Grounds crews keep paths, yards and car parks open in winter with small utility vehicles. They need an electric drop spreader for sand and de-icing salt that slides onto the cargo bed and lays an even band behind the vehicle. One person loads it by shovel, so a low rim helps. The driver starts and stops it and sets its speed from the cab. The application rate is also set by hand at the machine, without tools.

The bed is flat, 1,200 mm wide between its sides and 900 mm deep, with the tailgate off. It accepts 50 mm straps and M12 bolts. The spreader works in salt slush and grit down to −20 °C, and stones will get into the load. Yearly volume is 200.

The maker is a general metal fabricator with cutting, forming, machining, welding and coating. It can call on outside foundries, moulders, rubber converters and drive and electrical suppliers.

| Need | Target or limit |
|---|---|
| Width of band | at least 900 mm |
| Struck volume | at least 250 litres |
| Fill | up to 1,600 kg/m³, carried without lasting bend |
| Full machine on the bed, unstrapped | must not tip back |
| Empty mass | at most 160 kg |
| Overall width, height | at most 1,300 and 850 mm |
| Reach behind the bed's edge | at most 400 mm |
| Reach below the bed floor | at most 300 mm |
| Sand at 8 km/h | at least 200 g/m² |
| Rate settings | at least 6, at most 150 N by hand |
| Drive stopped | no flow, with no further action |
| Lumps over 50 mm thick | kept out |
| Supply | 12 V, fused at 30 A |
| Radio noise | CISPR 12 |

## Design

## What the load and the stones ask

I aim for 280 litres. At 1,600 kg/m³ that is 448 kg, or 4,400 N. Three cases size the machine: this load on the frame, a start under a full settled hopper, and a stone that stops the agitator dead.

## Load on the bed, outlet behind it

The outlet has to clear the bed, but the weight must not hang there. A symmetrical V hopper above the outlet would put much of its load behind the edge. I use one long floor that rises forward at 30° over the bed, and a short rear wall.

The side view encloses 0.288 m². Times 1.016 m this is 293 litres, and at least 280 remain after walls, conduit and agitator. The load's centre lies about 170 mm ahead of the bed's edge. Even if all 148 kg of the empty machine sat over the drum, the joint centre would be nearly 75 mm ahead of the rails' rear ends.

A 45° floor would empty better. For the same volume it stands about 880 mm high, over the limit, and even for 250 litres it needs about 835 mm. I take the low rim, at 747 mm, and accept that the last damp sand may need raking.

The frame is 38.1 mm square tube with 3 mm walls. If the cross tube under the floor carried the whole fill, 4,400 N × 940 mm / 8 = 517 N m on 4,250 mm³ gives about 120 MPa, against 235 MPa yield. The front posts are cut at 45° below, so they ride up over the bed's edge.

## Metering meant to close by itself

| Option | Result |
|---|---|
| Slot with a sliding gate | Stones wedge in it; it runs on until someone shuts it |
| Auger along the outlet | Feeds unevenly over a metre |
| Ribbed drum between rubber flaps | Even over the width; meant to close when the drum stops. Chosen |

The drum is 60.3 mm pipe with three ribs, 5 mm wide and 3 mm high. The rear flap wipes it. The ribs drag grains into the wedge under the front flap, push it open and drop them.

A short lug that stopped under a flap would hold it up to 3 mm off the drum on either side. The ribs therefore run the drum's whole length, and the felts at its ends have the same outline: 1,006 + 2 × 5 = 1,016 mm, the full outlet. A flap rests on a rib without a gap.

Behind the front flap stand two slit polyurethane sheets on a turning bar. A rigid backing would jam on a stone; here only the nearest fingers give way. Their force on the flap is estimated at 95 N in the first notch and 280 N in the last, while sand pushes with 45 to 90 N. This is still to be tested.

A lever turns the bar. Its rib drops into one of seven notches, 3.4° apart. Pressing the grip toward the hopper frees it: 1.6° of bend takes about 60 N, and the 1.2° of preload adds 45 N, so about 105 N. Turning the bar against the fingers' 280 N, 104 mm from its axis, takes up to 87 N across that, so the hand gives about 136 N. If the test shows over 150 N, the lever must be longer.

## Turning the drum and breaking the load loose

Sand bridges over a narrow throat, so an agitator with three combs turns 111 mm from the drum's axis. It sweeps 110 mm.

The grille over it has to stop arms as well as lumps. Openings of 45 × 96 mm would do for lumps, but let an arm through to the combs. With square openings of at most 40 mm, ISO 13857 asks for 200 mm to the combs, which are 270 away. The gaps round the grille's edge stay under 12 mm. It hangs in four hooks, and a disc bolted to each front hook keeps it from being lifted out without a tool.

An in-line gearmotor on the shaft's end would make the machine 560 + 511 + 306 = 1,377 mm wide. I lay the motor behind the hopper, on the rear wall's shoulder, and bring the drive round the left side by two chains. The ratio is 42/12 × 30/18 = 5.83, so 200 rpm at the motor gives 57 at the agitator and 34 at the drum.

If the drum drags a 3 mm layer, it moves 108 mm/s × 3 mm × 1,016 mm = 0.33 litres/s. The ribs take up 15 of the 189 mm round the drum, which leaves 0.30 litres/s. At 8 km/h that is about 215 g/m² of sand at 1,600 kg/m³, but under 200 below 1,490 kg/m³, as loose dry sand can be. Unless the test shows a thicker layer, the drum must be geared faster.

The control allows 45 A for 3 s at a start, then 25 A. The motor's 18 N m becomes 63 N m at the agitator before losses. I estimate 33 to 45 N m to break a full, settled load loose, which needs a test. A stone on one tine then sees about 1,170 N; over 30 mm, on a root of 36 × 5 mm, this is 235 MPa. The combs are therefore S355, with 355 MPa yield.

## Keeping grit in and spray out

Felts, 6 mm thick and squeezed to 5, are glued to the drum's ends and fill the gaps there. Neoprene gaskets hug the shafts in front of the bearings. The chains run in a closed cover with a rubber edge, and the motor has its own cover. The leads pass forward through a conduit in the hopper.

The drum, agitator and finger bar slide in through an opening in the left plate. A bearing plate closes it, with a filler behind it that lies flush with the hopper's inside.

## Making 200 a year

No shape here repays a mould or a casting pattern at this number. Laser cutting, a press brake and sawn tube need only programs and a welding jig.

| Pieces | Material | Process and what it asks |
|---|---|---|
| Hopper plates, channel | 3 mm S235 | Laser, brake; one bend radius, locating tabs, powder coat after welding |
| Frame, conduit | S235 tube | Sawn, mitred, welded |
| Motor bracket, bearing plate, quadrant | 5 mm S235 | Laser; then brake, flat or rolls |
| Covers | 2 mm S235 | Laser, brake or rolls, welded seams |
| Grille | 6 mm S355 wire, zinc | Bent, resistance welded; rods cross in two layers |
| Shafts | S355 bright bar | Sawn, keyway milled; journals masked from paint |
| Combs, lever, lever arm | 5 mm S355 | Laser; lever also bent |
| Drum | S235 pipe, discs, ribs | Welded, painted; felts glued on |
| Finger bar | S235 square tube, zinc | Sawn, drilled in a jig |
| Flaps | 6 mm EPDM | Cut flat, bent by their neighbours |
| Finger sheets | 4.76 mm polyurethane, 60 Shore D | Die cut; slits end round against tearing |

The main bought parts are the gearmotor, four UCFL205-16 bearings, ANSI 40 chains and wheels, control, slow-blow fuse, connectors and fasteners.

## Order of assembly

1. Weld the frame and hopper with their studs and nuts, then coat them.
2. Clamp both flaps under the lips.
3. Slide in drum, agitator and finger bar from the left.
4. Bolt on the bearing plate, then gaskets and bearings.
5. Pin the lever arm's stub in the bar, and drop the lever through the quadrant.
6. Mount the motor, key on the sprockets and close the chains.
7. Connect the leads; fit covers and grille, and bolt the grille's stops to the front hooks.

## Check against the brief

| Target | Verdict |
|---|---|
| Band at least 900 mm | Met by the outlet, 1,016 mm; evenness to be tested |
| At least 250 litres | Met, about 280 |
| Carries its fill | To be tested; cross tube about 120 MPa, sheet floor must be worked out before release |
| Full, does not tip back | Met, nearly 75 mm in hand; part loads, see below |
| Mass at most 160 kg | Met, 148 kg |
| Width 1,300, height 850 mm | Met, 1,180 and 747 |
| Behind the edge 400 mm | Met, 351 |
| Below the floor 300 mm | Met, 255 |
| Sand at least 200 g/m² | To be tested; estimate 215, under 200 with light, dry sand |
| 6 settings, 150 N | 7 notches, met; force to be tested, estimate 136 N |
| No flow when stopped | To be tested; a flap rests on the drum or on a rib over the whole outlet |
| Lumps over 50 mm | Met, mesh opening 39 × 39 mm |
| 12 V, 30 A fuse | Met; 25 A running, and the slow-blow fuse bears 60 A for 4 s against a start's 45 A for 3 s |
| Radio noise | To be tested; the motor has chokes and capacitors |
| Bed, straps, bolts | Met; 1,180 of 1,200 mm wide, 767 of 900 mm deep, 76 mm strap slots, 13 mm holes |
| Start, stop and speed from the cab | Separate control with switch and knob; lead length to be asked of the buyer |
| Salt, grit, −20 °C | To be tested |

Weak spots that stay open:

- The flaps close by touch alone, and very dry sand may still trickle where a grain holds one up. Rate and closing are to be tested; if sand passes at rest, the flaps need a softer lip or a self-closing shutter below them. The ribs may also drop the sand in pulses, 1.3 m apart at 8 km/h, which the test of evenness has to cover.
- The chains have no tensioner. Washers under the motor's feet and the play of the bearing housings take up a little; after that a chain is renewed.
- The drive cannot reverse, because the ribs would butt into the flaps. A jam is cleared by slackening the lever, or by hand with the machine unplugged.
- A frozen load may trip the control. Starts with damp sand at −20 °C must be tried, and the drive given more torque if they fail.
- The first sand lies over the outlet, behind the bed. With a part load the margin against tipping back nearly vanishes, so the machine must be strapped down before it is filled. As a strap can be forgotten, four M12 bolts must come with the machine and hold it to the bed through the mounting tabs from its fitting on; they aren't in the model yet.
- A hand can still pass the mesh, though it does not reach the combs. The machine must be unplugged before anyone reaches in or takes the grille off. Damp sand will pass the fine mesh more slowly, which needs a test.

design.py (build123d, millimetres) builds the pieces and their assembly, and ends with product, the parts list, where each made piece names the folder of its shop programs. Its other words: bodies: what moves as one, the first standing still; joins: how the copies of a body hold; joints: a tree, each at 0 in the pose drawn; after: joints that move first; holds_by: the pair that keeps a setting, or hand, or load; stops: copies that meet at the end of a range; couples: gears, screws, belts and cables; followers: pushed along until they touch; cables: drawn only; order: each copy with the way it comes from, and how far; show: about six seconds of the product at work; stands: false if it is held, hung or bolted down; mounted: what a wall, door or bench holds; limbs: a latch, tab or flap that bends as part of its piece; carries: the load of its use; yearly: how many are made in a year; spec: the ratings, loads, sizes and flows of such a product. Part 1 of 2:

FILE: design.py
"""Electric slide-in drop spreader for sand and salt, 1016 mm outlet."""
from math import asin, atan2, cos, degrees, pi, radians, sin, sqrt, tan

from build123d import *

# x runs along the drum, y forward from the drum's axis. Points of the side view are Vector(y, z).


def way(angle):
    return Vector(cos(radians(angle)), sin(radians(angle)))


def meet(p, a, q, b):
    """Where the line through p at angle a crosses the line through q at angle b."""
    return p + way(a) * ((q - p).dot(way(b + 90)) / way(a).dot(way(b + 90)))


# Stock
THIN, SHEET, PLATE = 2, 3, 5  # each is bent to an inside radius of its thickness
M6, M8 = 6.6, 9  # clearance holes
FLAP_STUD, CLIP_STUD, BEARING_STUD = (6, 20), (6, 16), (12, 40)  # flush clinch studs, in holes of their thread's size
WELD_STUD, WELD_STUD_HEAD = (12, 40), (24, 4)  # in the right plate; the head spans the housing's 16 mm hole, so the housing backs the sheet
WELD_NUT_HOLE = 10.5  # takes the pilot of a DIN 929 M8 weld nut
SLIP, CLOSE_SLIP = 0.4, 0.3  # play in cut holes: of tabs and tubes, of bright bar

# Hopper; the walls' corners lie at mid thickness
WIDTH, HEIGHT = 1016, 747
HALF, OUTSIDE = WIDTH / 2, WIDTH / 2 + SHEET
FRONT, RIM_BACK, UPRIGHT, BACK, LEFT_BACK, NOSE = 963, 3, 105, -61, -148, 196  # y of the outer faces
RIM, RIM_Z, RIM_CORNER = 27, 742.5, 12
SLOPE, SHOULDER, FLARE = 30, 35, 45
THROAT, THROAT_LENGTH = 47, 190
LIP, LIP_LENGTH = -45, 50
KNEE = Vector(195, 253.5)
CREST = meet(KNEE, SLOPE, Vector(FRONT - SHEET / 2, 0), 90)
FRONT_LIP = KNEE - way(THROAT) * THROAT_LENGTH
HEEL, HIP = Vector(BACK + SHEET / 2, 160), Vector(BACK + SHEET / 2, 223)
WAIST = meet(HIP, SHOULDER, Vector(UPRIGHT + SHEET / 2, 0), 90)
NECK = Vector(WAIST.X, 593)
BROW = meet(NECK, -FLARE, Vector(RIM_BACK + SHEET / 2, 0), 90)
SLOPE_UNDER, SLOPE_TOP = (KNEE + way(SLOPE + 90) * side * SHEET / 2 for side in (-1, 1))
TAB, TABS = 14, (70, 327, 581, 828)  # locating tabs, up the slope from the knee
FRONT_EAR_Z, FRONT_EAR_Y, FRONT_STEP_Z, REAR_EAR_Z = 575, 950, 696, 526
STRAP_SLOTS = (((880, 607), 76, 30, 0), ((60, 611), 76, 28, -FLARE))  # centre, length, width, angle
REAR_FLANGE, REAR_CORNER, FOOT_FLANGE, FOOT_RADIUS, TOE = 40, 26, 22, 25, 9
CHANNEL_Z, CHANNEL_HEIGHT, CHANNEL_LEG = 88, 70, 28
CONDUIT_X, CONDUIT_Z, CONDUIT_D, CONDUIT_WALL, CONDUIT_PROUD = -186, 413, 54, 2, 3
CONDUIT_END = meet(SLOPE_TOP, SLOPE, Vector(0, CONDUIT_Z), 0)
CONDUIT_LENGTH = CONDUIT_END.X - UPRIGHT + CONDUIT_PROUD

# Frame
TUBE, TUBE_WALL, TUBE_RADIUS = 38.1, 3, 5
BED = 255  # the vehicle's bed
RAIL_X, RAIL_Z = HALF - TUBE / 2, BED + TUBE / 2
POST_Y, MID_Y = FRONT - TUBE / 2, 625
RAIL_START, RAIL_END = meet(SLOPE_UNDER, SLOPE, Vector(0, RAIL_Z), 0).X, FRONT - TUBE
POST_TOP, MID_TOP = (meet(SLOPE_UNDER, SLOPE, Vector(y, 0), 90) for y in (POST_Y, MID_Y))
POST_RAMP = 45
BEARER = meet(SLOPE_UNDER + way(SLOPE - 90) * TUBE / 2, SLOPE, MID_TOP, 90)
TOP_TIE_Z = 650
CROSS_LENGTH = WIDTH - 2 * TUBE
FOOT, FOOT_Y, FOOT_HOLE, FOOT_HOLE_AT = 38, 791, 13, 22
PAD = (37, 44)
PAD_AT = meet(SLOPE_TOP, SLOPE, MID_TOP, 90)

# Grille
WIRE, MESH_X, MESH_Y, MESH_ROWS, MESH_COLUMNS = 6, 45.3, 44.5, 11, 21  # no opening is over 40, so that no arm reaches the combs
GRILLE_WIDTH, GRILLE_DEPTH, GRILLE_RADIUS = 996, MESH_ROWS * MESH_Y, 10
GRILLE_FRONT, GRILLE_Z, ROD_OVER = 612, 513, 2
GRILLE_BACK = GRILLE_FRONT - GRILLE_DEPTH
SET_DOWN = 0.5  # the cross rods lie on the long ones and sink in as they are welded
SEAM = 0.5  # gap of a butt weld
HOOK_X, HOOK_LOW, HOOK_HIGH, HOOK_BACK, HOOK_FRONT = 340, -12, 38, -20, 40  # about the rod's seat
HOOK_SLOT, HOOK_RISE, HOOK_JOG = 7, 14, 10
REAR_HOOK_FRONT, HOOK_TAB = 30, SLOPE_TOP + way(SLOPE) * 512
REAR_HOOK_SLOT = 14  # the front hooks locate the grille; the rear ones allow 4 each way
STOP_AT, STOP_D = Vector(-10, 18), 24  # a disc bolted to each front hook lets the rod rise 7 of the 14 that would free it

# Shafts, 1 in with 1/4 in square keys
SHAFT, SHAFT_FIT, SHAFT_HOLE = 25.4, 0.02, 30
KEY, KEY_LENGTH, KEY_FLOOR, KEY_ROOF = 6.35, 22, 9.1, 15.6
DRUM, AGITATOR, PIVOT = Vector(0, 77), Vector(41, 180.5), Vector(121, 95)
DRUM_ENDS, AGITATOR_ENDS = (-607, 560), (-597, 556)
DRUM_KEYWAY, AGITATOR_KEYWAY = 28, 36
FELT, FELT_FITTED = 6, 5  # a washer shuts the gap at each end of the drum
DRUM_D, DRUM_WALL, DRUM_LENGTH, DISC_RECESS = 60.3, 3.9, WIDTH - 2 * FELT_FITTED, 4  # 2 in pipe
VENT, VENT_ANGLE, VENT_PLUG = 8.2, 200, (8, 17.2)  # open while the discs are welded, then plugged, welded shut and dressed
DRUM_RIB, DRUM_RIBS, DRUM_RIB_ANGLE = (DRUM_LENGTH, 5), 3, 20  # as long as the drum, so that a flap rests on one without a gap; drawn clear of both flaps
COMB_LENGTH, COMB_BACK, COMB_FRONT, COMB_REACH, COMB_STAGGER = 870, 22, 12, 52, 62
TINE_TIP, TINE_ROOT, TINE_PITCH, TINES = 18, 36, 186, 5  # one tine bears a jam at the control's starting current

# Bearings UCFL205-16, on studs; the centre distances suit whole chains, and the housings' play trims their slack
BEARING_BOLTS, BEARING_HOLE, BEARING_D, BEARING_EAR, BEARING_FLANGE, BEARING_HEIGHT = 99, 16, 68, 31, 14, 27
RING_D, RING_FROM, RING_TO, RING_SCREW = 33.7, 1.7, 35.8, 31
GASKET, GASKET_SQUEEZE, GASKET_BORE, WASHER = 1.5, 0.25, 24.5, 2.5  # the bore hugs the shaft
BEARING_AXES = ((DRUM, 56), (AGITATOR, -60))  # centre, angle of the bolts
BEARING_HOLES = [p + way(a) * side * BEARING_BOLTS / 2 for p, a in BEARING_AXES for side in (-1, 1)]
OPENING = ((-44, 24), (28, 24), (80, 46), (140, 58), (158, 85), (155, 115), (135, 130), (105, 128), (70, 98), (56, 108),
           (98, 156), (102, 205), (75, 240), (15, 248), (-18, 215), (-18, 116), (-38, 98))
BEARING_PLATE = ((-72, 13), (146, 13), (174, 85), (170, 150), (122, 245), (60, 290), (0, 275), (-56, 215), (-74, 110))
PLATE_HOLES = [Vector(p) for p in ((55, 266), (-38, 195), (-56, 92), (72, 27), (128, 36), (134, 152))]
OPENING_RADIUS, PLUG_WELD, STUD_HEAD_ROOM = 5, 40, 17

# Finger bar
BAR, BAR_ENDS = 25.4, (0.5 - OUTSIDE, 524)  # the bearing plate stops its left end
COLLAR_D, COLLAR_BORE, COLLAR_FROM, COLLAR_TO = 42.4, 32.4, 502.5, 523.5  # the bare tube draws out through the right one
FINGER_LENGTH, FINGER_WIDTH, FINGER_T = 501.7, 127, 4.76
SLITS, SLIT, SLIT_ROOT, FINGER_NOTCH = 16, 5, 25, (10, 15)
SLIT_RADIUS = 2.4  # round ends stop tears
FINGER_BOLTS, FINGER_PITCH, FINGER_CLAMPED = 5, 114, 4.5
SLEEVE_D, SLEEVE_WALL, SLEEVE_HOLE = 12, 2.5, 12.5
# The first notch holds the bar 9 degrees past where flat fingers would touch the flap. Of 60 Shore D polyurethane (200 MPa), they
# then shut it with 95 N, and with 280 N in the last notch; sand at 1.5 to 3 kPa pushes it open with 45 to 90 N.
FINGER_ANGLE, FINGER_ROOT, FINGER_KNEE = 25, 28, 46  # their curve begins at the root, and its tangents meet at the knee
FINGER_X = [side * FINGER_LENGTH / 2 + (k - FINGER_BOLTS // 2) * FINGER_PITCH for side in (-1, 1) for k in range(FINGER_BOLTS)]

# Flaps; each is drawn a little into the drum, and the fingers into the front one
FLAP, FLAP_CLAMPED, FLAP_RADIUS, PRESS = 6, 5.2, 30, 0.2
FLAP_STUDS, FLAP_PITCH, REAR_STUD_IN, FRONT_STUD_IN = 5, 228, 15, 24
FLAP_X = [(k - FLAP_STUDS // 2) * FLAP_PITCH for k in range(FLAP_STUDS)]
CLAMP_LENGTH, CLAMP_WIDTH, CLAMP_HEIGHT, CLAMP_CUT, CLAMP_END = WIDTH - 2, 32, 10, 42, 22  # the low legs clear the bent fingers
WRAP = DRUM_D / 2 + FLAP / 2 - PRESS
FINGER_SPAN = PIVOT + way(FINGER_ANGLE + 90) * (BAR + FINGER_T) / 2 - way(FINGER_ANGLE) * FINGER_KNEE - DRUM
NIP = degrees(atan2(FINGER_SPAN.Y, FINGER_SPAN.X) + asin((WRAP + (FLAP + FINGER_T) / 2 - PRESS) / FINGER_SPAN.length))  # slope of the fingers' tips
FINGER_BEND = NIP - FINGER_ANGLE
FINGER_RADIUS = (FINGER_KNEE - FINGER_ROOT) / tan(radians(FINGER_BEND / 2))  # at mid thickness
FINGER_ARC = radians(FINGER_BEND) * FINGER_RADIUS
WIPE, WIPE_TAIL, WEDGE, WEDGE_TAIL = -8, 8, 56, 14
REAR_CLAMP = HEEL + way(LIP) * (LIP_LENGTH - REAR_STUD_IN)
FRONT_CLAMP = FRONT_LIP + way(THROAT) * FRONT_STUD_IN
CLAMPS = ((REAR_CLAMP, LIP), (FRONT_CLAMP, THROAT))

# Lever, about the pivot
STUB, STUB_FROM, BASE_X = 19.05, 464, 543
STUB_TURNED, STUB_LEAD = (24, 62), 2  # its corners are turned off, to pass the tube's round ones
BASE_HEAD, BASE_WIDTH, BASE_ANGLE, BASE_HOLES, BASE_TIP, BASE_SHIFT = 42, 35, 78, (40, 85), 97, 14
LEVER_WIDTH, RIB_Y = 32, 18
LEVER_LINE = (way(BASE_ANGLE) * 24, way(BASE_ANGLE) * 108, (-32, 182), (RIB_Y, 236), (RIB_Y, 360))
LEVER_CURVE, LEVER_RADIUS = 42, 8
CRANK_FROM = 104  # the lower bend lies above both bolts
CRANK_TO, CRANK, GRIP_FROM, GRIP = 207, 9, 310, 24
LEVER_X = BASE_X + PLATE
LEVER_FACE = LEVER_X + PLATE - (CRANK_TO - CRANK_FROM) * sin(radians(CRANK)) - (2 * LEVER_RADIUS + PLATE) * (1 - cos(radians(CRANK)))
RIB, RIB_FROM, RIB_LENGTH = 5, 255, 50  # welded at its ends, clear of the notches
LEVER_PRELOAD = 1.2  # degrees outward, or 3.6 at the rib, twice its play; the lower bend is left that much open
QUADRANT, QUADRANT_R, QUADRANT_WIDTH, QUADRANT_CORNER, QUADRANT_ENDS = Vector(146, 53), 315, 47, 8, (-17, 21.5)  # angles forward of upright
SWING, NOTCHES, NOTCH_STEP, NOTCH, NOTCH_DEPTH = (-10, 21), 7, 3.4, 6, 4
SLOT_FROM, NOTCH_FLOOR = 15, LEVER_FACE + RIB - OUTSIDE  # from the side plate; the slot's inner edge keeps the lever from being overbent
SLOT_TO = NOTCH_FLOOR - NOTCH_DEPTH
WINDOW_AT, WINDOW = -7.5, ((0, -19), (7, -19), (7, -10), (0, 21))  # where the lever lies slack

# Drive: 200 rpm at the motor, 57 at the agitator, 34 at the drum; ANSI 40 chains that sag 3 to 5 %; motor shaft 5/8 in with a 3/16 in key
# The control starts it with 45 A, over twice the rated 21 A: 57 to 61 N m at the agitator, where a full, settled hopper takes 33 to 45.
BRACKET_AT, BRACKET_WIDTH, BRACKET_HEIGHT, BRACKET_LENGTH = 83, 123, 44.5, 131
BRACKET_TABS = (-30, 30)  # in the left plate, they hold the first chain's centre distance
MOTOR_FEET, MOTOR_FOOT, MOTOR_HEIGHT = [(x, y) for x in (13, 107) for y in (-40, 40)], 8, 60
BRACKET = HIP + way(SHOULDER) * BRACKET_AT + way(SHOULDER + 90) * (SHEET / 2 + BRACKET_HEIGHT)
MOTOR = BRACKET + way(SHOULDER + 90) * MOTOR_HEIGHT
MOTOR_HOLE, MOTOR_SHAFT, MOTOR_TIP = 76, 15.875, -556
MOTOR_GASKET = (86, 67, 3)  # outside, bore and thickness; it grips the motor's boss and shuts the hole round it
MOTOR_KEY, MOTOR_KEY_FLOOR, MOTOR_KEY_X = 4.76, 5.3, -540
GLAND_AT = Vector(264, 33, 50)  # on the motor's terminal box
PITCH, ROLLER, TOOTH, LINK, LINK_T, CHAIN_INSIDE = 12.7, 7.92, 7.2, 12, 1.5, 7.9
MOTOR_TEETH, LARGE_TEETH, SMALL_TEETH, DRUM_TEETH = 12, 42, 18, 30
INNER_X, OUTER_X = -566, -588  # planes of the two chains
MOTOR_CHAIN = (MOTOR, MOTOR_TEETH, AGITATOR, LARGE_TEETH, 60)  # links last
DRUM_CHAIN = (AGITATOR, SMALL_TEETH, DRUM, DRUM_TEETH, 42)
HUB_D, HUB_SEAT, HUB_LENGTH, HUB_SHOULDER = 52, 45, 39, INNER_X - OUTER_X - TOOTH
HUB_X = (INNER_X + OUTER_X) / 2
MOTOR_HUB, MOTOR_HUB_SEAT = (34, 41), (28, 10)  # diameter and length; the links clear 34 on 12 teeth
MOTOR_HUB_X, MOTOR_SCREW_ANGLES = INNER_X + TOOTH / 2, (0, 90)  # its shoulder; one screw on the key, one on the shaft
MOTOR_KEY_ROOF = MOTOR_KEY_FLOOR + MOTOR_KEY + 0.15
DRUM_HUB, DRUM_KEY_X = (52, 22), -596  # diameter and length over all
SET_SCREW, RING_SCREW_LENGTH, HUB_SCREW_LENGTH = 6, 5, 8
RING_SCREW_ANGLES = (0, 120)

# Covers
COVER_END, COVER_TOP, COVER_LOW, COVER_FLANGE, COVER_CHAMFER = -153, 450, 234, 32, 46
COVER_BOLT_X, COVER_BOLT_Z, COVER_SIDE_X, COVER_SIDE_Z = (-488, -328, -168), 469, -490, (248, 362)
GUARD = ((189, 5), (189, 345), (-21, 408), (-140, 408), (-140, 5))  # chain cover
GUARD_DEPTH, GUARD_RADIUS, SEAL_BASE, SEAL_HEIGHT, SEAL_WIDTH = 104, 25, 3, 9, 6
SEAL_SQUEEZE, SEAL_SLOT, SPACER_D, SPACER_WALL = 0.8, 1, 14, 2.5
GUARD_HOLES = [Vector(p) for p in ((-118, 386), (-118, 32), (165, 32), (165, 297))]

# Harness
PLUG_AT, PLUG_LENGTH = Vector(232, 48.5, -26), 58  # on the motor
LEAD, GROMMET_HOLE = 4, 40  # thin-wall cable of 6 mm2
CLIP_AT, CLIP_R, CLIP_SCREW, CLIP_LEGS = 80, 6.8, 14, 2.2  # the clip sits under the slope, to the left of the grommet
SOCKET_AT, SOCKET, SOCKET_SCREW, SOCKET_LUG = 190, (22, 76, 20), 22, 3  # further left, in reach through the frame, the vehicle's leads unplug
CONTROL_AT, FUSE_AT = Vector(CONDUIT_X, 760, 0), Vector(-60, 850, 0)
TERMINALS_AT = (Vector(60, 850, 0), Vector(60, 890, 0))

UP = (Align.CENTER, Align.CENTER, Align.MIN)
DOWN = (Align.CENTER, Align.CENTER, Align.MAX)


def at(x, p):
    return Vector(x, p.X, p.Y)


def lying(x, p, angle=0):
    """A place whose xy plane is tilted about x."""
    return Pos(at(x, p)) * Rot(angle, 0, 0)


def axial(x, p, hand=1, angle=0):
    """A place whose z runs along the shafts, to the right or left."""
    return Plane(at(x, p), x_dir=at(0, way(angle)), z_dir=(hand, 0, 0)).location


def section(points, t, radius=None):
    """Section of bent sheet about its middle line."""
    with BuildSketch() as strip:
        with BuildLine():
            FilletPolyline(*points, radius=radius or 1.5 * t)
        trace(line_width=t)
    return strip.sketch


def rounded(points, radius):
    with BuildSketch() as outline:
        Polygon(*points, align=None)
        fillet(outline.vertices(), radius)
    return outline.sketch


def flange(start, end, out, toward, width, corner, t=SHEET):
    """A square flange on the edge from start to end, which faces out."""
    start, end = Vector(start), Vector(end)
    with BuildPart() as leg:
        with BuildSketch():
            add(section(((-t, 0), (1.5 * t, 0), (1.5 * t, width - t / 2)), t))
        extrude(amount=(end - start).length / 2, both=True)
        if corner:
            chamfer(leg.edges().filter_by(Axis.X).group_by(Axis.Y)[-1], corner)
    return Plane((start + end) / 2, x_dir=out, z_dir=Vector(out).cross(Vector(toward))) * leg.part


def side_plate(hand, back, flange_top, rear_outline, cutouts):
    """What both side plates share; x = 0 at mid thickness."""
    top, low, edge, toe = HEIGHT - 2 * SHEET, 2 * SHEET, back + 2 * SHEET, back + 2 * SHEET + TOE
    ear = meet(Vector(UPRIGHT, REAR_EAR_Z), -FLARE, Vector(RIM_BACK, 0), 90)
    with BuildPart() as plate:
        with BuildSketch(Plane.YZ) as outline:
            Polygon((edge, 0), (toe, 0), (toe, low + SHEET), (toe + SHEET, low + SHEET), (toe + SHEET, low), (NOSE, low),
                    meet(SLOPE_UNDER, SLOPE, Vector(NOSE, 0), 90), meet(SLOPE_UNDER, SLOPE, Vector(0, FRONT_EAR_Z), 0),
                    (FRONT_EAR_Y, FRONT_EAR_Z), (FRONT_EAR_Y, FRONT_STEP_Z - 5), (FRONT, FRONT_STEP_Z), (FRONT, top), (RIM_BACK, top),
                    ear, (UPRIGHT, REAR_EAR_Z), *rear_outline, (edge, flange_top), align=None)
            for corner, radius in (((NOSE, low), FOOT_RADIUS), ((FRONT_EAR_Y, FRONT_EAR_Z), 12), (ear, 12)):
                fillet(outline.vertices().sort_by_distance(corner)[0], radius)
            if hand > 0:
                add(quadrant_ear())
            for centre, length, width, angle in STRAP_SLOTS:
                with Locations(centre):
                    SlotOverall(length, width, rotation=angle, mode=Mode.SUBTRACT)
            with Locations(*[KNEE + way(SLOPE) * s for s in TABS]):
                Rectangle(TAB + SLIP, SHEET + SLIP, rotation=SLOPE, mode=Mode.SUBTRACT)
            with Locations((NOSE, CHANNEL_Z)):
                Rectangle(2 * SHEET + SLIP, TAB + SLIP, mode=Mode.SUBTRACT)
            add(cutouts, mode=Mode.SUBTRACT)
        extrude(amount=SHEET / 2, both=True)
        add(flange((0, RIM_BACK, top), (0, FRONT, top), (0, 0, 1), (hand, 0, 0), RIM, RIM_CORNER))
        add(flange((0, edge, 0), (0, edge, flange_top), (0, -1, 0), (-hand, 0, 0), REAR_FLANGE, 0))
        add(flange((0, toe + SHEET, low), (0, NOSE - FOOT_RADIUS, low), (0, 0, -1), (-hand, 0, 0), FOOT_FLANGE, 0))
        tip = [e for e in plate.edges().filter_by(Axis.Y) if abs(abs(e.center().X) - REAR_FLANGE + SHEET / 2) < 0.1]
        chamfer(min(tip, key=lambda e: e.center().Z), REAR_CORNER)
    return plate.part


def quadrant_ear():
    """The right plate reaches back to carry the quadrant's rear end."""
    rear = QUADRANT + way(90 - QUADRANT_ENDS[0]) * (QUADRANT_R + PLATE)
    foot = meet(HIP + way(SHOULDER + 90) * SHEET / 2, SHOULDER, rear, 90)
    with BuildSketch() as ear:
        with Locations((rear.X, foot.Y)):
            Rectangle(PIVOT.X - rear.X, QUADRANT_R, align=Align.MIN)
        with Locations(QUADRANT):
            Circle(QUADRANT_R + PLATE, mode=Mode.INTERSECT)
    return ear.sketch


def make_right_plate():
    with BuildSketch() as holes:
        with Locations(DRUM, AGITATOR):
            Circle(SHAFT_HOLE / 2)
        with Locations(*BEARING_HOLES):
            Circle((WELD_STUD[0] + SLIP) / 2)
        with Locations(PIVOT):
            Circle((COLLAR_D + SLIP) / 2)
    hip = meet(HIP + way(SHOULDER + 90) * SHEET / 2, SHOULDER, Vector(BACK, 0), 90)
    relief, top = BACK + 3 * SHEET, HEEL.Y - SHEET
    rear = (meet(hip, SHOULDER, Vector(UPRIGHT, 0), 90), hip, (BACK, top), (relief, top), (relief, top - SHEET))
    return side_plate(1, BACK, top - SHEET, rear, holes.sketch)

def make_left_plate():
    with BuildSketch() as holes:
        add(rounded(OPENING, OPENING_RADIUS))
        with Locations(MOTOR):
            Circle(MOTOR_HOLE / 2)
        with Locations(*PLATE_HOLES):
            Circle(M8 / 2)
        with Locations(*GUARD_HOLES):
            Circle(WELD_NUT_HOLE / 2)
        with Locations(*[BRACKET + way(SHOULDER) * y - way(SHOULDER + 90) * PLATE / 2 for y in BRACKET_TABS]):
            Rectangle(TAB + SLIP, PLATE + SLIP, rotation=SHOULDER)
    top = COVER_TOP - THIN
    corner = LEFT_BACK + COVER_CHAMFER
    rear = ((UPRIGHT, top), (corner, top), (LEFT_BACK + 2 * SHEET, top - COVER_CHAMFER + 2 * SHEET))
    with BuildPart() as plate:
        add(side_plate(-1, LEFT_BACK, COVER_SIDE_Z[1] + 24, rear, holes.sketch))
        with Locations(*[Pos(COVER_SIDE_X + HALF + SHEET / 2, LEFT_BACK, z) * Rot(90, 0, 0) for z in COVER_SIDE_Z]):
            Hole(WELD_NUT_HOLE / 2, SHEET)
    return plate.part

def make_front_wall():
    with BuildPart() as wall:
        with BuildSketch(Plane.YZ):
            add(section((FRONT_LIP, KNEE, CREST, (CREST.X, RIM_Z), (FRONT - RIM, RIM_Z)), SHEET))
        extrude(amount=HALF, both=True)
        with Locations(*[lying(0, KNEE + way(SLOPE) * s, SLOPE) for s in TABS]):
            Box(2 * OUTSIDE, TAB, SHEET)
        with Locations(lying(CONDUIT_X, CONDUIT_END, SLOPE)):
            Hole(GROMMET_HOLE / 2, SHEET)
        with Locations(lying(-HOOK_X, HOOK_TAB, SLOPE), lying(HOOK_X, HOOK_TAB, SLOPE)):
            Box(PLATE + SLIP, TAB + SLIP, SHEET, align=DOWN, mode=Mode.SUBTRACT)
        with Locations(*[lying(x, FRONT_CLAMP, THROAT) for x in FLAP_X]):
            Hole(FLAP_STUD[0] / 2, SHEET)
        with Locations(*CLIP_STUD_AT):
            Hole(CLIP_STUD[0] / 2, SHEET)
    return wall.part


def make_rear_wall():
    with BuildPart() as wall:
        with BuildSketch(Plane.YZ):
            add(section((HEEL + way(LIP) * LIP_LENGTH, HEEL, HIP, WAIST, NECK, BROW, (BROW.X, RIM_Z), (RIM_BACK + RIM, RIM_Z)), SHEET))
        extrude(amount=HALF, both=True)
        with Locations(*[lying(x, REAR_CLAMP, LIP) for x in FLAP_X]):
            Hole(FLAP_STUD[0] / 2, SHEET)
        with Locations(*[lying(x, Vector(UPRIGHT, COVER_BOLT_Z), 90) for x in COVER_BOLT_X]):
            Hole(WELD_NUT_HOLE / 2, SHEET)
        with Locations(lying(CONDUIT_X, Vector(UPRIGHT, CONDUIT_Z), 90)):
            Hole((CONDUIT_D + SLIP) / 2, SHEET)
    return wall.part


def make_cross_channel():
    z, leg = (CHANNEL_HEIGHT - SHEET) / 2, SHEET / 2 - CHANNEL_LEG
    with BuildPart() as channel:
        with BuildSketch(Plane.YZ):
            add(section(((leg, -z), (0, -z), (0, z), (leg, z)), SHEET))
        extrude(amount=HALF, both=True)
        Box(2 * OUTSIDE, SHEET, TAB)
    return channel.part


def square_tube(length, start=0, end=0, size=TUBE):
    """Along z from 0; the ends are mitred about x."""
    with BuildPart() as tube:
        with BuildSketch(Plane.XY.offset(-size)):
            RectangleRounded(size, size, TUBE_RADIUS)
            RectangleRounded(size - 2 * TUBE_WALL, size - 2 * TUBE_WALL, TUBE_RADIUS - TUBE_WALL, mode=Mode.SUBTRACT)
        extrude(amount=length + 2 * size)
        split(bisect_by=Plane(Rot(start, 0, 0)), keep=Keep.TOP)
        split(bisect_by=Plane(Pos(0, 0, length) * Rot(end, 0, 0)), keep=Keep.BOTTOM)
    return tube.part


def make_rail():
    return square_tube(RAIL_END - RAIL_START, start=90 - SLOPE)


def make_front_post():
    return square_tube(POST_TOP.Y - RAIL_Z, POST_RAMP, SLOPE)


def make_middle_post():
    return square_tube(MID_TOP.Y - BED - TUBE, end=SLOPE)


def make_cross_tube():
    return square_tube(CROSS_LENGTH)


def make_mounting_tab():
    with BuildPart() as tab:
        with BuildSketch(Plane.XZ):
            Rectangle(FOOT, PLATE, align=Align.MIN)
            Rectangle(PLATE, FOOT, align=Align.MIN)
        extrude(amount=FOOT / 2, both=True)
        with Locations((FOOT_HOLE_AT, 0, PLATE)):
            Hole(FOOT_HOLE / 2)
    return tab.part


def make_post_pad():
    with BuildPart() as pad:
        with BuildSketch():
            RectangleRounded(*PAD, TUBE_RADIUS)
        extrude(amount=SHEET)
    return pad.part


def make_conduit():
    with BuildPart() as conduit:
        Cylinder(CONDUIT_D / 2, CONDUIT_LENGTH + CONDUIT_D, align=UP)
        Hole(CONDUIT_D / 2 - CONDUIT_WALL)
        split(bisect_by=Plane(Pos(0, 0, CONDUIT_LENGTH) * Rot(90 - SLOPE, 0, 0)), keep=Keep.BOTTOM)
    return conduit.part


def make_motor_bracket():
    y, z = (BRACKET_WIDTH - PLATE) / 2, -PLATE / 2
    with BuildPart() as bracket:
        with BuildSketch(Plane.YZ):
            add(section(((-y, -BRACKET_HEIGHT), (-y, z), (y, z), (y, -BRACKET_HEIGHT)), PLATE))
        extrude(amount=BRACKET_LENGTH)
        with Locations(*[(0, y) for y in BRACKET_TABS]):
            Box(2 * SHEET, TAB, PLATE, align=DOWN)
        with Locations(*MOTOR_FEET):
            Hole(M8 / 2)
    return bracket.part


def hook(outline, slot=HOOK_SLOT):
    """A plate with a dog-leg slot; the grille's rod rests at the origin."""
    with BuildPart() as plate:
        with BuildSketch():
            Polygon(*outline, align=None)
            for x, y, w, h in ((0, 0, 0, HOOK_RISE), (0, HOOK_RISE, HOOK_JOG, 0), (HOOK_JOG, HOOK_RISE, 0, HOOK_HIGH)):
                with Locations((x - slot / 2, y - WIRE / 2)):
                    RectangleRounded(w + slot, h + HOOK_SLOT, WIRE / 2, align=Align.MIN, mode=Mode.SUBTRACT)
        extrude(amount=PLATE / 2, both=True)
    return plate.part


def make_front_hook():
    seat = Vector(GRILLE_FRONT, GRILLE_Z)
    tab = [HOOK_TAB - seat + way(SLOPE) * side * TAB / 2 + way(SLOPE - 90) * depth for side, depth in ((-1, 0), (-1, SHEET), (1, SHEET), (1, 0))]
    with BuildPart() as plate:
        add(hook(((HOOK_BACK, HOOK_LOW), meet(tab[0], SLOPE, Vector(0, HOOK_LOW), 0), *tab, meet(tab[0], SLOPE, Vector(HOOK_FRONT, 0), 90),
                  (HOOK_FRONT, HOOK_HIGH), (HOOK_BACK, HOOK_HIGH))))
        with Locations(STOP_AT):
            Hole(M6 / 2)
    return plate.part


def make_rear_hook():
    wall = UPRIGHT + SHEET - GRILLE_BACK
    return hook(((wall, HOOK_LOW), (REAR_HOOK_FRONT, HOOK_LOW), (REAR_HOOK_FRONT, HOOK_HIGH), (wall, HOOK_HIGH)), REAR_HOOK_SLOT)


def make_grille_stop():
    return ring(STOP_D, M6, SHEET)


def make_grille_frame():
    x, y = GRILLE_WIDTH / 2, GRILLE_DEPTH
    with BuildPart() as frame:
        with BuildLine():
            FilletPolyline((MESH_X / 2, 0), (x, 0), (x, y), (-x, y), (-x, 0), (MESH_X / 2 - SEAM, 0), radius=GRILLE_RADIUS)
        with BuildSketch(Plane.YZ.offset(MESH_X / 2)):
            Circle(WIRE / 2)
        sweep()
    return frame.part


def rod(d, length):
    with BuildPart() as bar:
        Cylinder(d / 2, length, align=UP)
    return bar.part


def make_long_rod():
    return rod(WIRE, GRILLE_WIDTH - WIRE)


def make_cross_rod():
    """As welded, with a seat where it has sunk onto each wire that it crosses."""
    with BuildPart() as bar:
        add(rod(WIRE, GRILLE_DEPTH + 2 * ROD_OVER))
        with Locations(*[Pos(0, WIRE - SET_DOWN, ROD_OVER + k * MESH_Y) * Rot(0, 90, 0) for k in range(MESH_ROWS + 1)]):
            Cylinder(WIRE / 2, 2 * WIRE, mode=Mode.SUBTRACT)
    return bar.part


def keyed_shaft(ends, keyway):
    """Along z from its drive end, with the keyway toward +x."""
    with BuildPart() as shaft:
        Cylinder((SHAFT - SHAFT_FIT) / 2, ends[1] - ends[0], align=UP)
        with BuildSketch(Plane.YZ.offset(KEY_FLOOR)):
            SlotOverall(2 * keyway, KEY, rotation=90)
        extrude(amount=KEY, mode=Mode.SUBTRACT)
    return shaft.part


def make_drum_shaft():
    return keyed_shaft(DRUM_ENDS, DRUM_KEYWAY)


def make_agitator_shaft():
    return keyed_shaft(AGITATOR_ENDS, AGITATOR_KEYWAY)


def ring(outside, bore, length):
    with BuildPart() as tube:
        Cylinder(outside / 2, length, align=UP)
        Hole(bore / 2)
    return tube.part


def make_drum_tube():
    with BuildPart() as tube:
        add(ring(DRUM_D, DRUM_D - 2 * DRUM_WALL, DRUM_LENGTH))
        with Locations(radial(DRUM_LENGTH / 2)):
            Cylinder(VENT / 2, DRUM_D, align=UP, mode=Mode.SUBTRACT)
    return tube.part


def make_drum_disc():
    return ring(DRUM_D - 2 * DRUM_WALL - SLIP, SHAFT + CLOSE_SLIP, PLATE)


def make_drum_plug():
    """It stands on the shaft while it is welded in."""
    return rod(*VENT_PLUG)


def make_drum_seal():
    """Cut to the outline of drum and ribs."""
    with BuildPart() as seal:
        with BuildSketch():
            Circle(DRUM_D / 2)
            with PolarLocations(0, DRUM_RIBS):
                Rectangle(DRUM_D / 2 + SHEET, DRUM_RIB[1], align=(Align.MIN, Align.CENTER))
            Circle(GASKET_BORE / 2, mode=Mode.SUBTRACT)
        extrude(amount=FELT)
    return seal.part


def make_drum_rib():
    with BuildPart() as rib:
        with BuildSketch():
            Rectangle(*DRUM_RIB)
        extrude(amount=SHEET)
    return rib.part


def make_comb():
    with BuildPart() as comb:
        with BuildSketch():
            with Locations((0, COMB_FRONT)):
                Rectangle(COMB_LENGTH, COMB_FRONT + COMB_BACK, align=(Align.CENTER, Align.MAX))
            with GridLocations(TINE_PITCH, 0, TINES, 1):
                Polygon((-TINE_TIP / 2, -COMB_REACH), (TINE_TIP / 2, -COMB_REACH), (TINE_ROOT / 2, -COMB_BACK), (-TINE_ROOT / 2, -COMB_BACK), align=None)
        extrude(amount=PLATE)
    return comb.part


def oval():
    """The bearing's footprint."""
    lean = degrees(asin((BEARING_D - BEARING_EAR) / BEARING_BOLTS))
    body, ear = way(90 - lean) * BEARING_D / 2, Vector(BEARING_BOLTS / 2, 0) + way(90 - lean) * BEARING_EAR / 2
    with BuildSketch() as footprint:
        with BuildLine():
            for turn in (1, -1):
                a, b, c, d = (Vector(p.X * turn, p.Y * turn * side) for p, side in ((body, -1), (ear, -1), (ear, 1), (body, 1)))
                Line(a, b)
                RadiusArc(b, c, -BEARING_EAR / 2)
                Line(c, d)
                RadiusArc(d, -a, -BEARING_D / 2)
        make_face()
    return footprint.sketch


def make_gasket():
    with BuildPart() as gasket:
        with BuildSketch():
            add(oval())
            Circle(GASKET_BORE / 2, mode=Mode.SUBTRACT)
            with GridLocations(BEARING_BOLTS, 0, 2, 1):
                Circle(BEARING_HOLE / 2, mode=Mode.SUBTRACT)
        extrude(amount=GASKET)
    return gasket.part


def make_motor_gasket():
    return ring(*MOTOR_GASKET)


def make_bearing_housing():
    with BuildPart() as housing:
        with BuildSketch():
            add(oval())
        extrude(amount=BEARING_FLANGE)
        with BuildSketch(Plane.XY.offset(BEARING_FLANGE)):  # webs from the body toward the ears
            Polygon((36, -8), (36, 8), (12, 29), (-12, 29), (-36, 8), (-36, -8), (-12, -29), (12, -29), align=None)
        extrude(amount=5)
        Cylinder(BEARING_D / 2 - 1, BEARING_HEIGHT, align=UP)
        fillet(housing.edges().group_by(Axis.Z)[-1], 2)
        with Locations(Pos(0, 0, 21) * Rot(-90, 0, 0) * Rot(0, -25, 0)):  # grease nipple
            Cylinder(3.5, 38, align=UP)
            Cylinder(2.5, 45, align=UP)
        with Locations((0, 0, BEARING_HEIGHT)):
            CounterBoreHole(RING_D / 2 + 0.05, 24, 3)
        with GridLocations(BEARING_BOLTS, 0, 2, 1):
            Hole(BEARING_HOLE / 2)
    return housing.part


def radial(z, angle=0, r=0):
    """A place on a hub whose z points outward."""
    return Rot(0, 0, angle) * Pos(r, 0, z) * Rot(0, 90, 0)


def make_bearing_ring():
    with BuildPart() as inner:
        with Locations((0, 0, RING_FROM)):
            add(ring(RING_D, SHAFT, RING_TO - RING_FROM))
        with Locations(*[radial(RING_SCREW, a) for a in RING_SCREW_ANGLES]):
            Cylinder(SET_SCREW / 2, RING_D, align=UP, mode=Mode.SUBTRACT)
    return inner.part


def make_bearing_plate():
    with BuildPart() as plate:
        with BuildSketch():
            add(rounded(BEARING_PLATE, 20))
            for d, places in ((SHAFT_HOLE, (DRUM, AGITATOR)), (BEARING_STUD[0], BEARING_HOLES), (M8, PLATE_HOLES)):
                with Locations(*places):
                    Circle(d / 2, mode=Mode.SUBTRACT)
        extrude(amount=PLATE)
    return plate.part


def make_filler_plate():
    """Fills the left plate's opening flush, so that no sand runs past the ends of drum and flaps."""
    with BuildPart() as plate:
        with BuildSketch():
            add(rounded(OPENING, OPENING_RADIUS))
            offset(amount=-SLIP)
            for d, places in ((PLUG_WELD, (DRUM, AGITATOR)), (STUD_HEAD_ROOM, BEARING_HOLES), (COLLAR_D + SLIP, (PIVOT,))):
                with Locations(*places):
                    Circle(d / 2, mode=Mode.SUBTRACT)
        extrude(amount=SHEET)
    return plate.part


def make_left_collar():
    return ring(COLLAR_D, COLLAR_BORE, OUTSIDE - COLLAR_FROM)


def make_right_collar():
    return ring(COLLAR_D, COLLAR_BORE, COLLAR_TO - COLLAR_FROM)


def flap(clamp, angle, edge, corners, radii):
    with BuildPart() as rubber:
        with BuildSketch(Plane.YZ):
            add(section((clamp + way(angle - 90) * (SHEET + FLAP) / 2 + way(angle) * edge, *corners), FLAP, radii))
        extrude(amount=HALF, both=True)
        with Locations(*[lying(x, clamp, angle) for x in FLAP_X]):
            Hole(M6 / 2, 2 * FLAP)
    return rubber.part


def make_rear_flap():
    touch = DRUM + way(WIPE + 90) * WRAP
    corner = meet(REAR_CLAMP + way(LIP - 90) * (SHEET + FLAP) / 2, LIP, touch, WIPE)
    return flap(REAR_CLAMP, LIP, -REAR_STUD_IN, (corner, touch + way(WIPE) * WIPE_TAIL), FLAP_RADIUS)


def make_front_flap():
    first, last = DRUM + way(WEDGE - 90) * WRAP, DRUM + way(NIP - 90) * WRAP
    corners = (meet(FRONT_CLAMP + way(THROAT - 90) * (SHEET + FLAP) / 2, THROAT, first, WEDGE),
               meet(first, WEDGE, last, NIP), last - way(NIP) * WEDGE_TAIL)
    return flap(FRONT_CLAMP, THROAT, FRONT_STUD_IN, corners, (3 * FLAP_RADIUS, WRAP))


def make_flap_clamp():
    y, z = (CLAMP_WIDTH - THIN) / 2, -THIN / 2
    with BuildPart() as clamp:
        with BuildSketch(Plane.YZ):
            add(section(((-y, -CLAMP_HEIGHT), (-y, z), (y, z), (y, -CLAMP_HEIGHT)), THIN))
        extrude(amount=CLAMP_LENGTH / 2 - CLAMP_CUT, both=True)
        Box(CLAMP_LENGTH, CLAMP_END, THIN, align=DOWN)
        with Locations(*[(x, 0) for x in FLAP_X]):
            Hole(M6 / 2)
    return clamp.part


def make_finger_tube():
    with BuildPart() as tube:
        with Locations(Pos(BAR_ENDS[0], 0, 0) * Rot(0, 90, 0)):
            add(square_tube(BAR_ENDS[1] - BAR_ENDS[0], size=BAR))
        with Locations(*[(x, 0) for x in FINGER_X]):
            Hole(M6 / 2)
    return tube.part


def make_finger_sleeve():
    """Carries a bolt's pull across the sheet."""
    return ring(SLEEVE_D, SLEEVE_D - 2 * SLEEVE_WALL, FINGER_CLAMPED)


def finger_blank(width=FINGER_WIDTH):
    """The sheet as it is cut; its fingers point to +y."""
    with BuildSketch() as blank:
        with Locations((0, -BAR / 2)):
            Rectangle(FINGER_LENGTH, width, align=(Align.CENTER, Align.MIN))
        with Locations((0, SLIT_ROOT)), GridLocations(FINGER_LENGTH / (SLITS + 1), 0, SLITS, 1):
            RectangleRounded(SLIT, width, SLIT_RADIUS, align=(Align.CENTER, Align.MIN), mode=Mode.SUBTRACT)
        with Locations((0, width - BAR / 2)), GridLocations(FINGER_LENGTH, 0, 2, 1):
            Rectangle(2 * FINGER_NOTCH[0], 2 * FINGER_NOTCH[1], mode=Mode.SUBTRACT)
        with GridLocations(FINGER_PITCH, 0, FINGER_BOLTS, 1):
            Circle(SLEEVE_HOLE / 2, mode=Mode.SUBTRACT)
    return blank.sketch


def make_finger_sheet():
    """Flat while it is free; drawn as the first notch bends it."""
    with BuildPart() as sheet:
        extrude(finger_blank(FINGER_WIDTH - FINGER_ARC), FINGER_T)
    return fold(sheet.part, FINGER_ROOT, -FINGER_BEND, FINGER_RADIUS - FINGER_T / 2, FINGER_T)


def make_finger_strip():
    with BuildPart() as strip:
        with BuildSketch():
            Rectangle(FINGER_LENGTH, BAR)
            with GridLocations(FINGER_PITCH, 0, FINGER_BOLTS, 1):
                Circle(M6 / 2, mode=Mode.SUBTRACT)
        extrude(amount=THIN)
    return strip.part

def make_lever_stub():
    with BuildPart() as stub:
        Box(LEVER_X - STUB_FROM, STUB, STUB, align=(Align.MIN, Align.CENTER, Align.CENTER))
        with BuildSketch():
            d, length = STUB_TURNED
            Polygon((0, d / 2 - STUB_LEAD), (STUB_LEAD, d / 2), (length, d / 2), (length + STUB_LEAD, d / 2 + STUB_LEAD), (0, d), align=None)
        revolve(axis=Axis.X, mode=Mode.SUBTRACT)
        with Locations((FINGER_X[-1] - STUB_FROM, 0)):
            Hole(M6 / 2)
    return stub.part


LEVER_HOLES = [way(BASE_ANGLE) * r for r in BASE_HOLES]
ARM_HOLES = [LEVER_HOLES[0]] + [LEVER_HOLES[0] + way(BASE_ANGLE + k * BASE_SHIFT) * (BASE_HOLES[1] - BASE_HOLES[0]) for k in (-1, 0, 1)]


def make_lever_arm():
    with BuildPart() as arm:
        with BuildSketch():
            with Locations(Rot(0, 0, BASE_ANGLE)):
                Rectangle(2 * BASE_TIP, BASE_WIDTH, align=(Align.MIN, Align.CENTER))
            Circle(BASE_TIP, mode=Mode.INTERSECT)
            RectangleRounded(BASE_HEAD, BASE_HEAD, 8, rotation=FINGER_ANGLE)
            Rectangle(STUB + CLOSE_SLIP, STUB + CLOSE_SLIP, rotation=FINGER_ANGLE, mode=Mode.SUBTRACT)
            with Locations(*ARM_HOLES):
                Circle(M6 / 2, mode=Mode.SUBTRACT)
        extrude(amount=PLATE)
    return arm.part


def fold(flat, y, angle, radius=LEVER_RADIUS, t=PLATE):
    """Bends what lies beyond y up or down."""
    hinge = Axis((0, y, t + radius), (1, 0, 0)) if angle > 0 else Axis((0, y, -radius), (-1, 0, 0))
    cut = Plane((0, y, 0), z_dir=(0, 1, 0))
    with BuildPart() as bent:
        add(flat)
        split(bisect_by=cut, keep=Keep.BOTTOM)
        revolve(bent.faces().group_by(Axis.Y)[-1], hinge, abs(angle))
        add([beyond.rotate(hinge, abs(angle)) for beyond in split(flat, cut, mode=Mode.PRIVATE).solids()])
    return bent.part


def make_lever():
    with BuildPart() as blank:
        with BuildSketch() as outline:
            add(section(LEVER_LINE, LEVER_WIDTH, LEVER_CURVE))
            fillet(outline.vertices().group_by(Axis.Y)[-1], 8)
            with Locations(*LEVER_HOLES):
                Circle(M6 / 2, mode=Mode.SUBTRACT)
        extrude(amount=PLATE)
    return fold(fold(fold(blank.part, GRIP_FROM, GRIP), CRANK_TO, CRANK), CRANK_FROM, -CRANK)

def make_lever_rib():
    return rod(RIB, RIB_LENGTH)


def on_quadrant(swing, y, height):
    """The quadrant's angle at which a line of the swung lever crosses it."""
    return swing + degrees(asin(((PIVOT - QUADRANT).dot(way(-swing)) + y) / (QUADRANT_R + height)))


def slot_ends():
    return [pick(on_quadrant(swing, RIB_Y + side * LEVER_WIDTH / 2, h) for h in (0, PLATE)) for pick, swing, side in zip((min, max), SWING, (-1, 1))]


def quadrant_cuts():
    """Each notch and the slack window, with its angle; x counts from the side plate."""
    with BuildSketch() as notch:
        with Locations((NOTCH_FLOOR, 0)):
            SlotOverall(2 * NOTCH, NOTCH, align=(Align.MAX, Align.CENTER))
    with BuildSketch() as window:
        Polygon(*[(SLOT_TO + x, y) for x, y in WINDOW], align=None)
    return [(WINDOW_AT, window.sketch)] + [(on_quadrant(k * NOTCH_STEP, RIB_Y, PLATE / 2), notch.sketch) for k in range(NOTCHES)]


def make_quadrant():
    with BuildPart() as quadrant:
        for x0, x1, (rear, front), mode in ((0, QUADRANT_WIDTH, QUADRANT_ENDS, Mode.ADD), (SLOT_FROM, SLOT_TO, slot_ends(), Mode.SUBTRACT)):
            with BuildSketch(Plane(Rot(90 - front, 0, 0))):
                with Locations((x0, QUADRANT_R)):
                    Rectangle(x1 - x0, PLATE, align=Align.MIN)
            revolve(axis=Axis.X, revolution_arc=front - rear, mode=mode)
        fillet(quadrant.edges().filter_by(GeomType.LINE).group_by(Axis.X)[-1], QUADRANT_CORNER)
        for angle, cut in quadrant_cuts():
            with BuildSketch(Plane(Rot(-angle, 0, 0)).offset(QUADRANT_R)):
                add(cut)
            extrude(amount=2 * PLATE, both=True, mode=Mode.SUBTRACT)
    return quadrant.part


def make_gearmotor():
    """The axis runs along x, from the left plate's inner face."""
    with BuildPart() as motor:
        with BuildSketch():  # bearing boss, adaptor, motor and end cap
            Polygon((-11, 0), (306, 0), (306, 29), (303, 32), (297, 32), (297, 38), (294, 40.5), (138, 40.5), (138, 45), (122, 45), (122, 36),
                    (22, 36), (22, 34), (-8, 34), (-8, 25), (-11, 25), align=None)
        revolve(axis=Axis.X)
        with BuildSketch(Plane.YZ.offset(22)):  # gear case
            with Locations((0, -3)):
                RectangleRounded(94, 104, 14)
        extrude(amount=76)
        with Locations((60, 0, -4)), Locations(*[(x, y, z) for x in (-19, 19) for y in (-47, 47) for z in (-24, -8, 8, 24)]):
            Box(28, 5, 11, mode=Mode.SUBTRACT)  # pockets between its ribs
        with Locations((60, 0, 49)):
            Box(76, 30, 4)
        with Locations((32, 0, 49)):
            Box(18, 46, 6)
        with Locations((60, -40, -MOTOR_HEIGHT), (60, 40, -MOTOR_HEIGHT)):
            Box(114, 24, MOTOR_FOOT, align=UP)
        with Locations(*[(x, y, -MOTOR_HEIGHT) for x, y in MOTOR_FEET]):
            Cylinder(M8 / 2, MOTOR_FOOT, align=UP, mode=Mode.SUBTRACT)
        with Locations((GLAND_AT.X, 0, 0)):  # terminal box
            Box(54, 56, 66, align=UP)
        chamfer(motor.edges().group_by(Axis.Z)[-1], 3)
        with Locations(Pos(GLAND_AT) * Rot(-90, 0, 0)):
            Cylinder(9, GLAND_AT.Y, align=DOWN)
        with Locations(Pos(296, 0, 0) * Rot(0, 90, 0)), PolarLocations(35, 2, 25):  # tie bolts
            Cylinder(4.5, 5, align=UP)
        with Locations(Pos(-11, 0, 0) * Rot(0, 90, 0)):
            Cylinder(MOTOR_SHAFT / 2 + 0.03, 30, align=UP, mode=Mode.SUBTRACT)
    return motor.part


def make_motor_shaft():
    with BuildPart() as shaft:
        Cylinder((MOTOR_SHAFT - SHAFT_FIT) / 2, -HALF - MOTOR_TIP + 19, align=UP)
        with BuildSketch(Plane.YZ.offset(MOTOR_KEY_FLOOR)):
            with Locations((0, MOTOR_KEY_X - MOTOR_TIP)):
                SlotCenterToCenter(KEY_LENGTH, MOTOR_KEY, rotation=90)
        extrude(amount=MOTOR_KEY, mode=Mode.SUBTRACT)
    return shaft.part


def pitch_radius(teeth):
    return PITCH / 2 / sin(pi / teeth)


def wheel(teeth):
    """A sprocket's outline, with a roller's seat on +x."""
    seat, rise, chord = ROLLER / 2 + 0.1, 0.3 * PITCH, PITCH / 2 / tan(pi / teeth)
    land = sqrt((PITCH - seat) ** 2 - rise ** 2) - PITCH / 2
    tooth = ((chord, seat - PITCH / 2), (chord + rise, -land), (chord + rise, land), (chord, PITCH / 2 - seat))
    with BuildSketch() as outline:
        with BuildLine():
            for k in range(teeth):
                a, b, c, d = (Vector(p).rotate(Axis.Z, (k + 0.5) * 360 / teeth) for p in tooth)
                RadiusArc(a, b, seat - PITCH)
                Line(b, c)
                RadiusArc(c, d, seat - PITCH)
                ThreePointArc(d, way((k + 1) * 360 / teeth) * (pitch_radius(teeth) - seat), a.rotate(Axis.Z, 360 / teeth))
        make_face()
    return outline.sketch


def keyed_bore(d, key, roof, screw_z, screw_angles=(0,)):
    """Bore, keyway and the set screws' holes, the first over the key."""
    with BuildPart() as bore:
        Cylinder(d / 2, 120)
        Box(roof, key, 120, align=(Align.MIN, Align.CENTER, Align.CENTER))
        with Locations(*[radial(screw_z, a) for a in screw_angles]):
            Cylinder(SET_SCREW / 2, HUB_D / 2, align=UP)
    return bore.part


def sprocket(teeth, hub, bore):
    with BuildPart() as toothed:
        extrude(wheel(teeth), TOOTH / 2, both=True)
        if hub:
            with Locations((0, 0, -TOOTH / 2)):
                Cylinder(hub[0] / 2, hub[1], align=UP)
        add(bore, mode=Mode.SUBTRACT)
    return toothed.part


def make_motor_hub():
    """The long hub that brings the motor's wheel out to its chain; z = 0 at the shoulder."""
    with BuildPart() as hub:
        for (d, length), align in ((MOTOR_HUB, UP), (MOTOR_HUB_SEAT, DOWN)):
            Cylinder(d / 2, length, align=align)
        rims = hub.edges().filter_by(GeomType.CIRCLE).sort_by(Axis.Z)
        chamfer([rims[0], rims[-1]], 1)
        add(keyed_bore(MOTOR_SHAFT, MOTOR_KEY, MOTOR_KEY_ROOF, MOTOR_KEY_X - MOTOR_HUB_X, MOTOR_SCREW_ANGLES), mode=Mode.SUBTRACT)
    return hub.part


def make_drum_sprocket():
    return sprocket(DRUM_TEETH, DRUM_HUB, keyed_bore(SHAFT, KEY, KEY_ROOF, OUTER_X - DRUM_KEY_X))


def make_plate_wheel(teeth, seat=HUB_SEAT):
    return sprocket(teeth, None, Cylinder(seat / 2 + 0.05, TOOTH))


def make_sprocket_hub():
    with BuildPart() as hub:
        Cylinder(HUB_SEAT / 2, HUB_LENGTH)
        chamfer(hub.edges().filter_by(GeomType.CIRCLE), 1)
        Cylinder(HUB_D / 2, HUB_SHOULDER)
        add(keyed_bore(SHAFT, KEY, KEY_ROOF, 0), mode=Mode.SUBTRACT)
    return hub.part


def chain_pins(p, m, q, n, links):
    """The pins round wheels of m and n teeth, and the angle of a seated roller on each wheel."""
    r, s, span = pitch_radius(m), pitch_radius(n), q - p
    line, lean = degrees(atan2(span.Y, span.X)), degrees(asin((s - r) / span.length))
    leave, back = line - 90 - lean, line + 90 + lean
    wrap = n * (back - leave) / 360
    run = (links - wrap - m * (1 - wrap / n)) / 2
    pins = []
    for k in range(links):
        if k < run:
            pins.append(p + way(leave) * r + (span + way(leave) * (s - r)) * (k / run))
        elif k < run + wrap:
            seated = leave + (k - run) * 360 / n
            pins.append(q + way(seated) * s)
        elif k < 2 * run + wrap:
            pins.append(q + way(back) * s - (span + way(back) * (s - r)) * ((k - run - wrap) / run))
        else:
            pins.append(p + way(back + (k - 2 * run - wrap) * 360 / m) * r)
    return pins, leave, seated


def make_chain(drive):
    pins = chain_pins(*drive)[0]
    links = list(zip(pins, pins[1:] + pins[:1]))
    with BuildPart() as chain:
        with BuildSketch():
            with Locations(*pins):
                Circle(ROLLER / 2)
        extrude(amount=CHAIN_INSIDE / 2 + 2.5 * LINK_T, both=True)
        for layer in (0, 1):  # inner and outer plates
            plates = [link_plate(a, b) for a, b in links[layer::2]]
            z = CHAIN_INSIDE / 2 + layer * LINK_T
            extrude([f.moved(Pos(0, 0, h)) for f in plates for h in (z, -z - LINK_T)], LINK_T, dir=(0, 0, 1))
    return chain.part


def link_plate(a, b):
    with BuildSketch() as plate:
        SlotCenterPoint((a + b) / 2, b, LINK)
    return plate.face()


def make_key(size):
    with BuildPart() as key:
        Box(size, size, KEY_LENGTH, align=(Align.MIN, Align.CENTER, Align.CENTER))
    return key.part


def make_motor_cover():
    front, back, inner = UPRIGHT - THIN / 2, LEFT_BACK - THIN / 2, COVER_TOP - THIN / 2 - SEAM
    knee, edge = COVER_TOP - COVER_CHAMFER, LEFT_BACK + THIN
    shoulder = HIP + way(SHOULDER + 90) * 5
    with BuildPart() as cover:
        with BuildSketch(Plane.YZ.offset(-OUTSIDE)):
            add(section(((front, COVER_TOP + COVER_FLANGE), (front, COVER_TOP), (back + COVER_CHAMFER, COVER_TOP), (back, knee), (back, COVER_LOW)), THIN))
        extrude(amount=COVER_END + OUTSIDE)
        with BuildSketch(Plane.YZ.offset(COVER_END)):  # room for the end panel's bend
            add(section(((back, COVER_LOW), (back, knee), (back + 4, knee + 4)), THIN))
        extrude(amount=-2 * THIN, mode=Mode.SUBTRACT)
        add(flange((COVER_END - 2 * THIN, back, COVER_LOW), (COVER_END - 2 * THIN, back, knee - 2 * THIN), (1, 0, 0), (0, 1, 0), 3 * THIN, 0, THIN))
        with BuildSketch(Plane.YZ.offset(COVER_END - THIN)):  # end panel
            Polygon((edge, COVER_LOW), meet(shoulder, SHOULDER, Vector(0, COVER_LOW), 0), meet(shoulder, SHOULDER, Vector(front, 0), 90),
                    (front, inner), (LEFT_BACK + COVER_CHAMFER, inner), (edge + 6, inner - COVER_CHAMFER + 8), (edge + 2, knee - 2 * THIN),
                    (edge, knee - 2 * THIN), align=None)
        extrude(amount=THIN)
        with Locations(*[lying(x, Vector(front, COVER_BOLT_Z), 90) for x in COVER_BOLT_X], *[lying(COVER_SIDE_X, Vector(back, z), 90) for z in COVER_SIDE_Z]):
            Hole(M8 / 2, THIN)
    return cover.part


def guard_outline(inset):
    with BuildSketch() as outline:
        add(rounded(GUARD, GUARD_RADIUS))
        if inset:
            offset(amount=-inset)
    return outline.sketch


def make_chain_cover_band():
    with BuildPart() as band:
        with BuildSketch():
            add(guard_outline(0))
            add(guard_outline(THIN), mode=Mode.SUBTRACT)
            with Locations((0, GUARD[0][1])):
                Rectangle(SEAM, 3 * THIN, mode=Mode.SUBTRACT)
        extrude(amount=GUARD_DEPTH - THIN - SEAL_BASE)
    return band.part


def make_chain_cover_lid():
    with BuildPart() as lid:
        with BuildSketch():
            add(guard_outline(THIN / 4))
            with Locations(*GUARD_HOLES):
                Circle(M8 / 2, mode=Mode.SUBTRACT)
        extrude(amount=THIN)
    return lid.part


def make_cover_spacer():
    return ring(SPACER_D, SPACER_D - 2 * SPACER_WALL, GUARD_DEPTH - THIN)
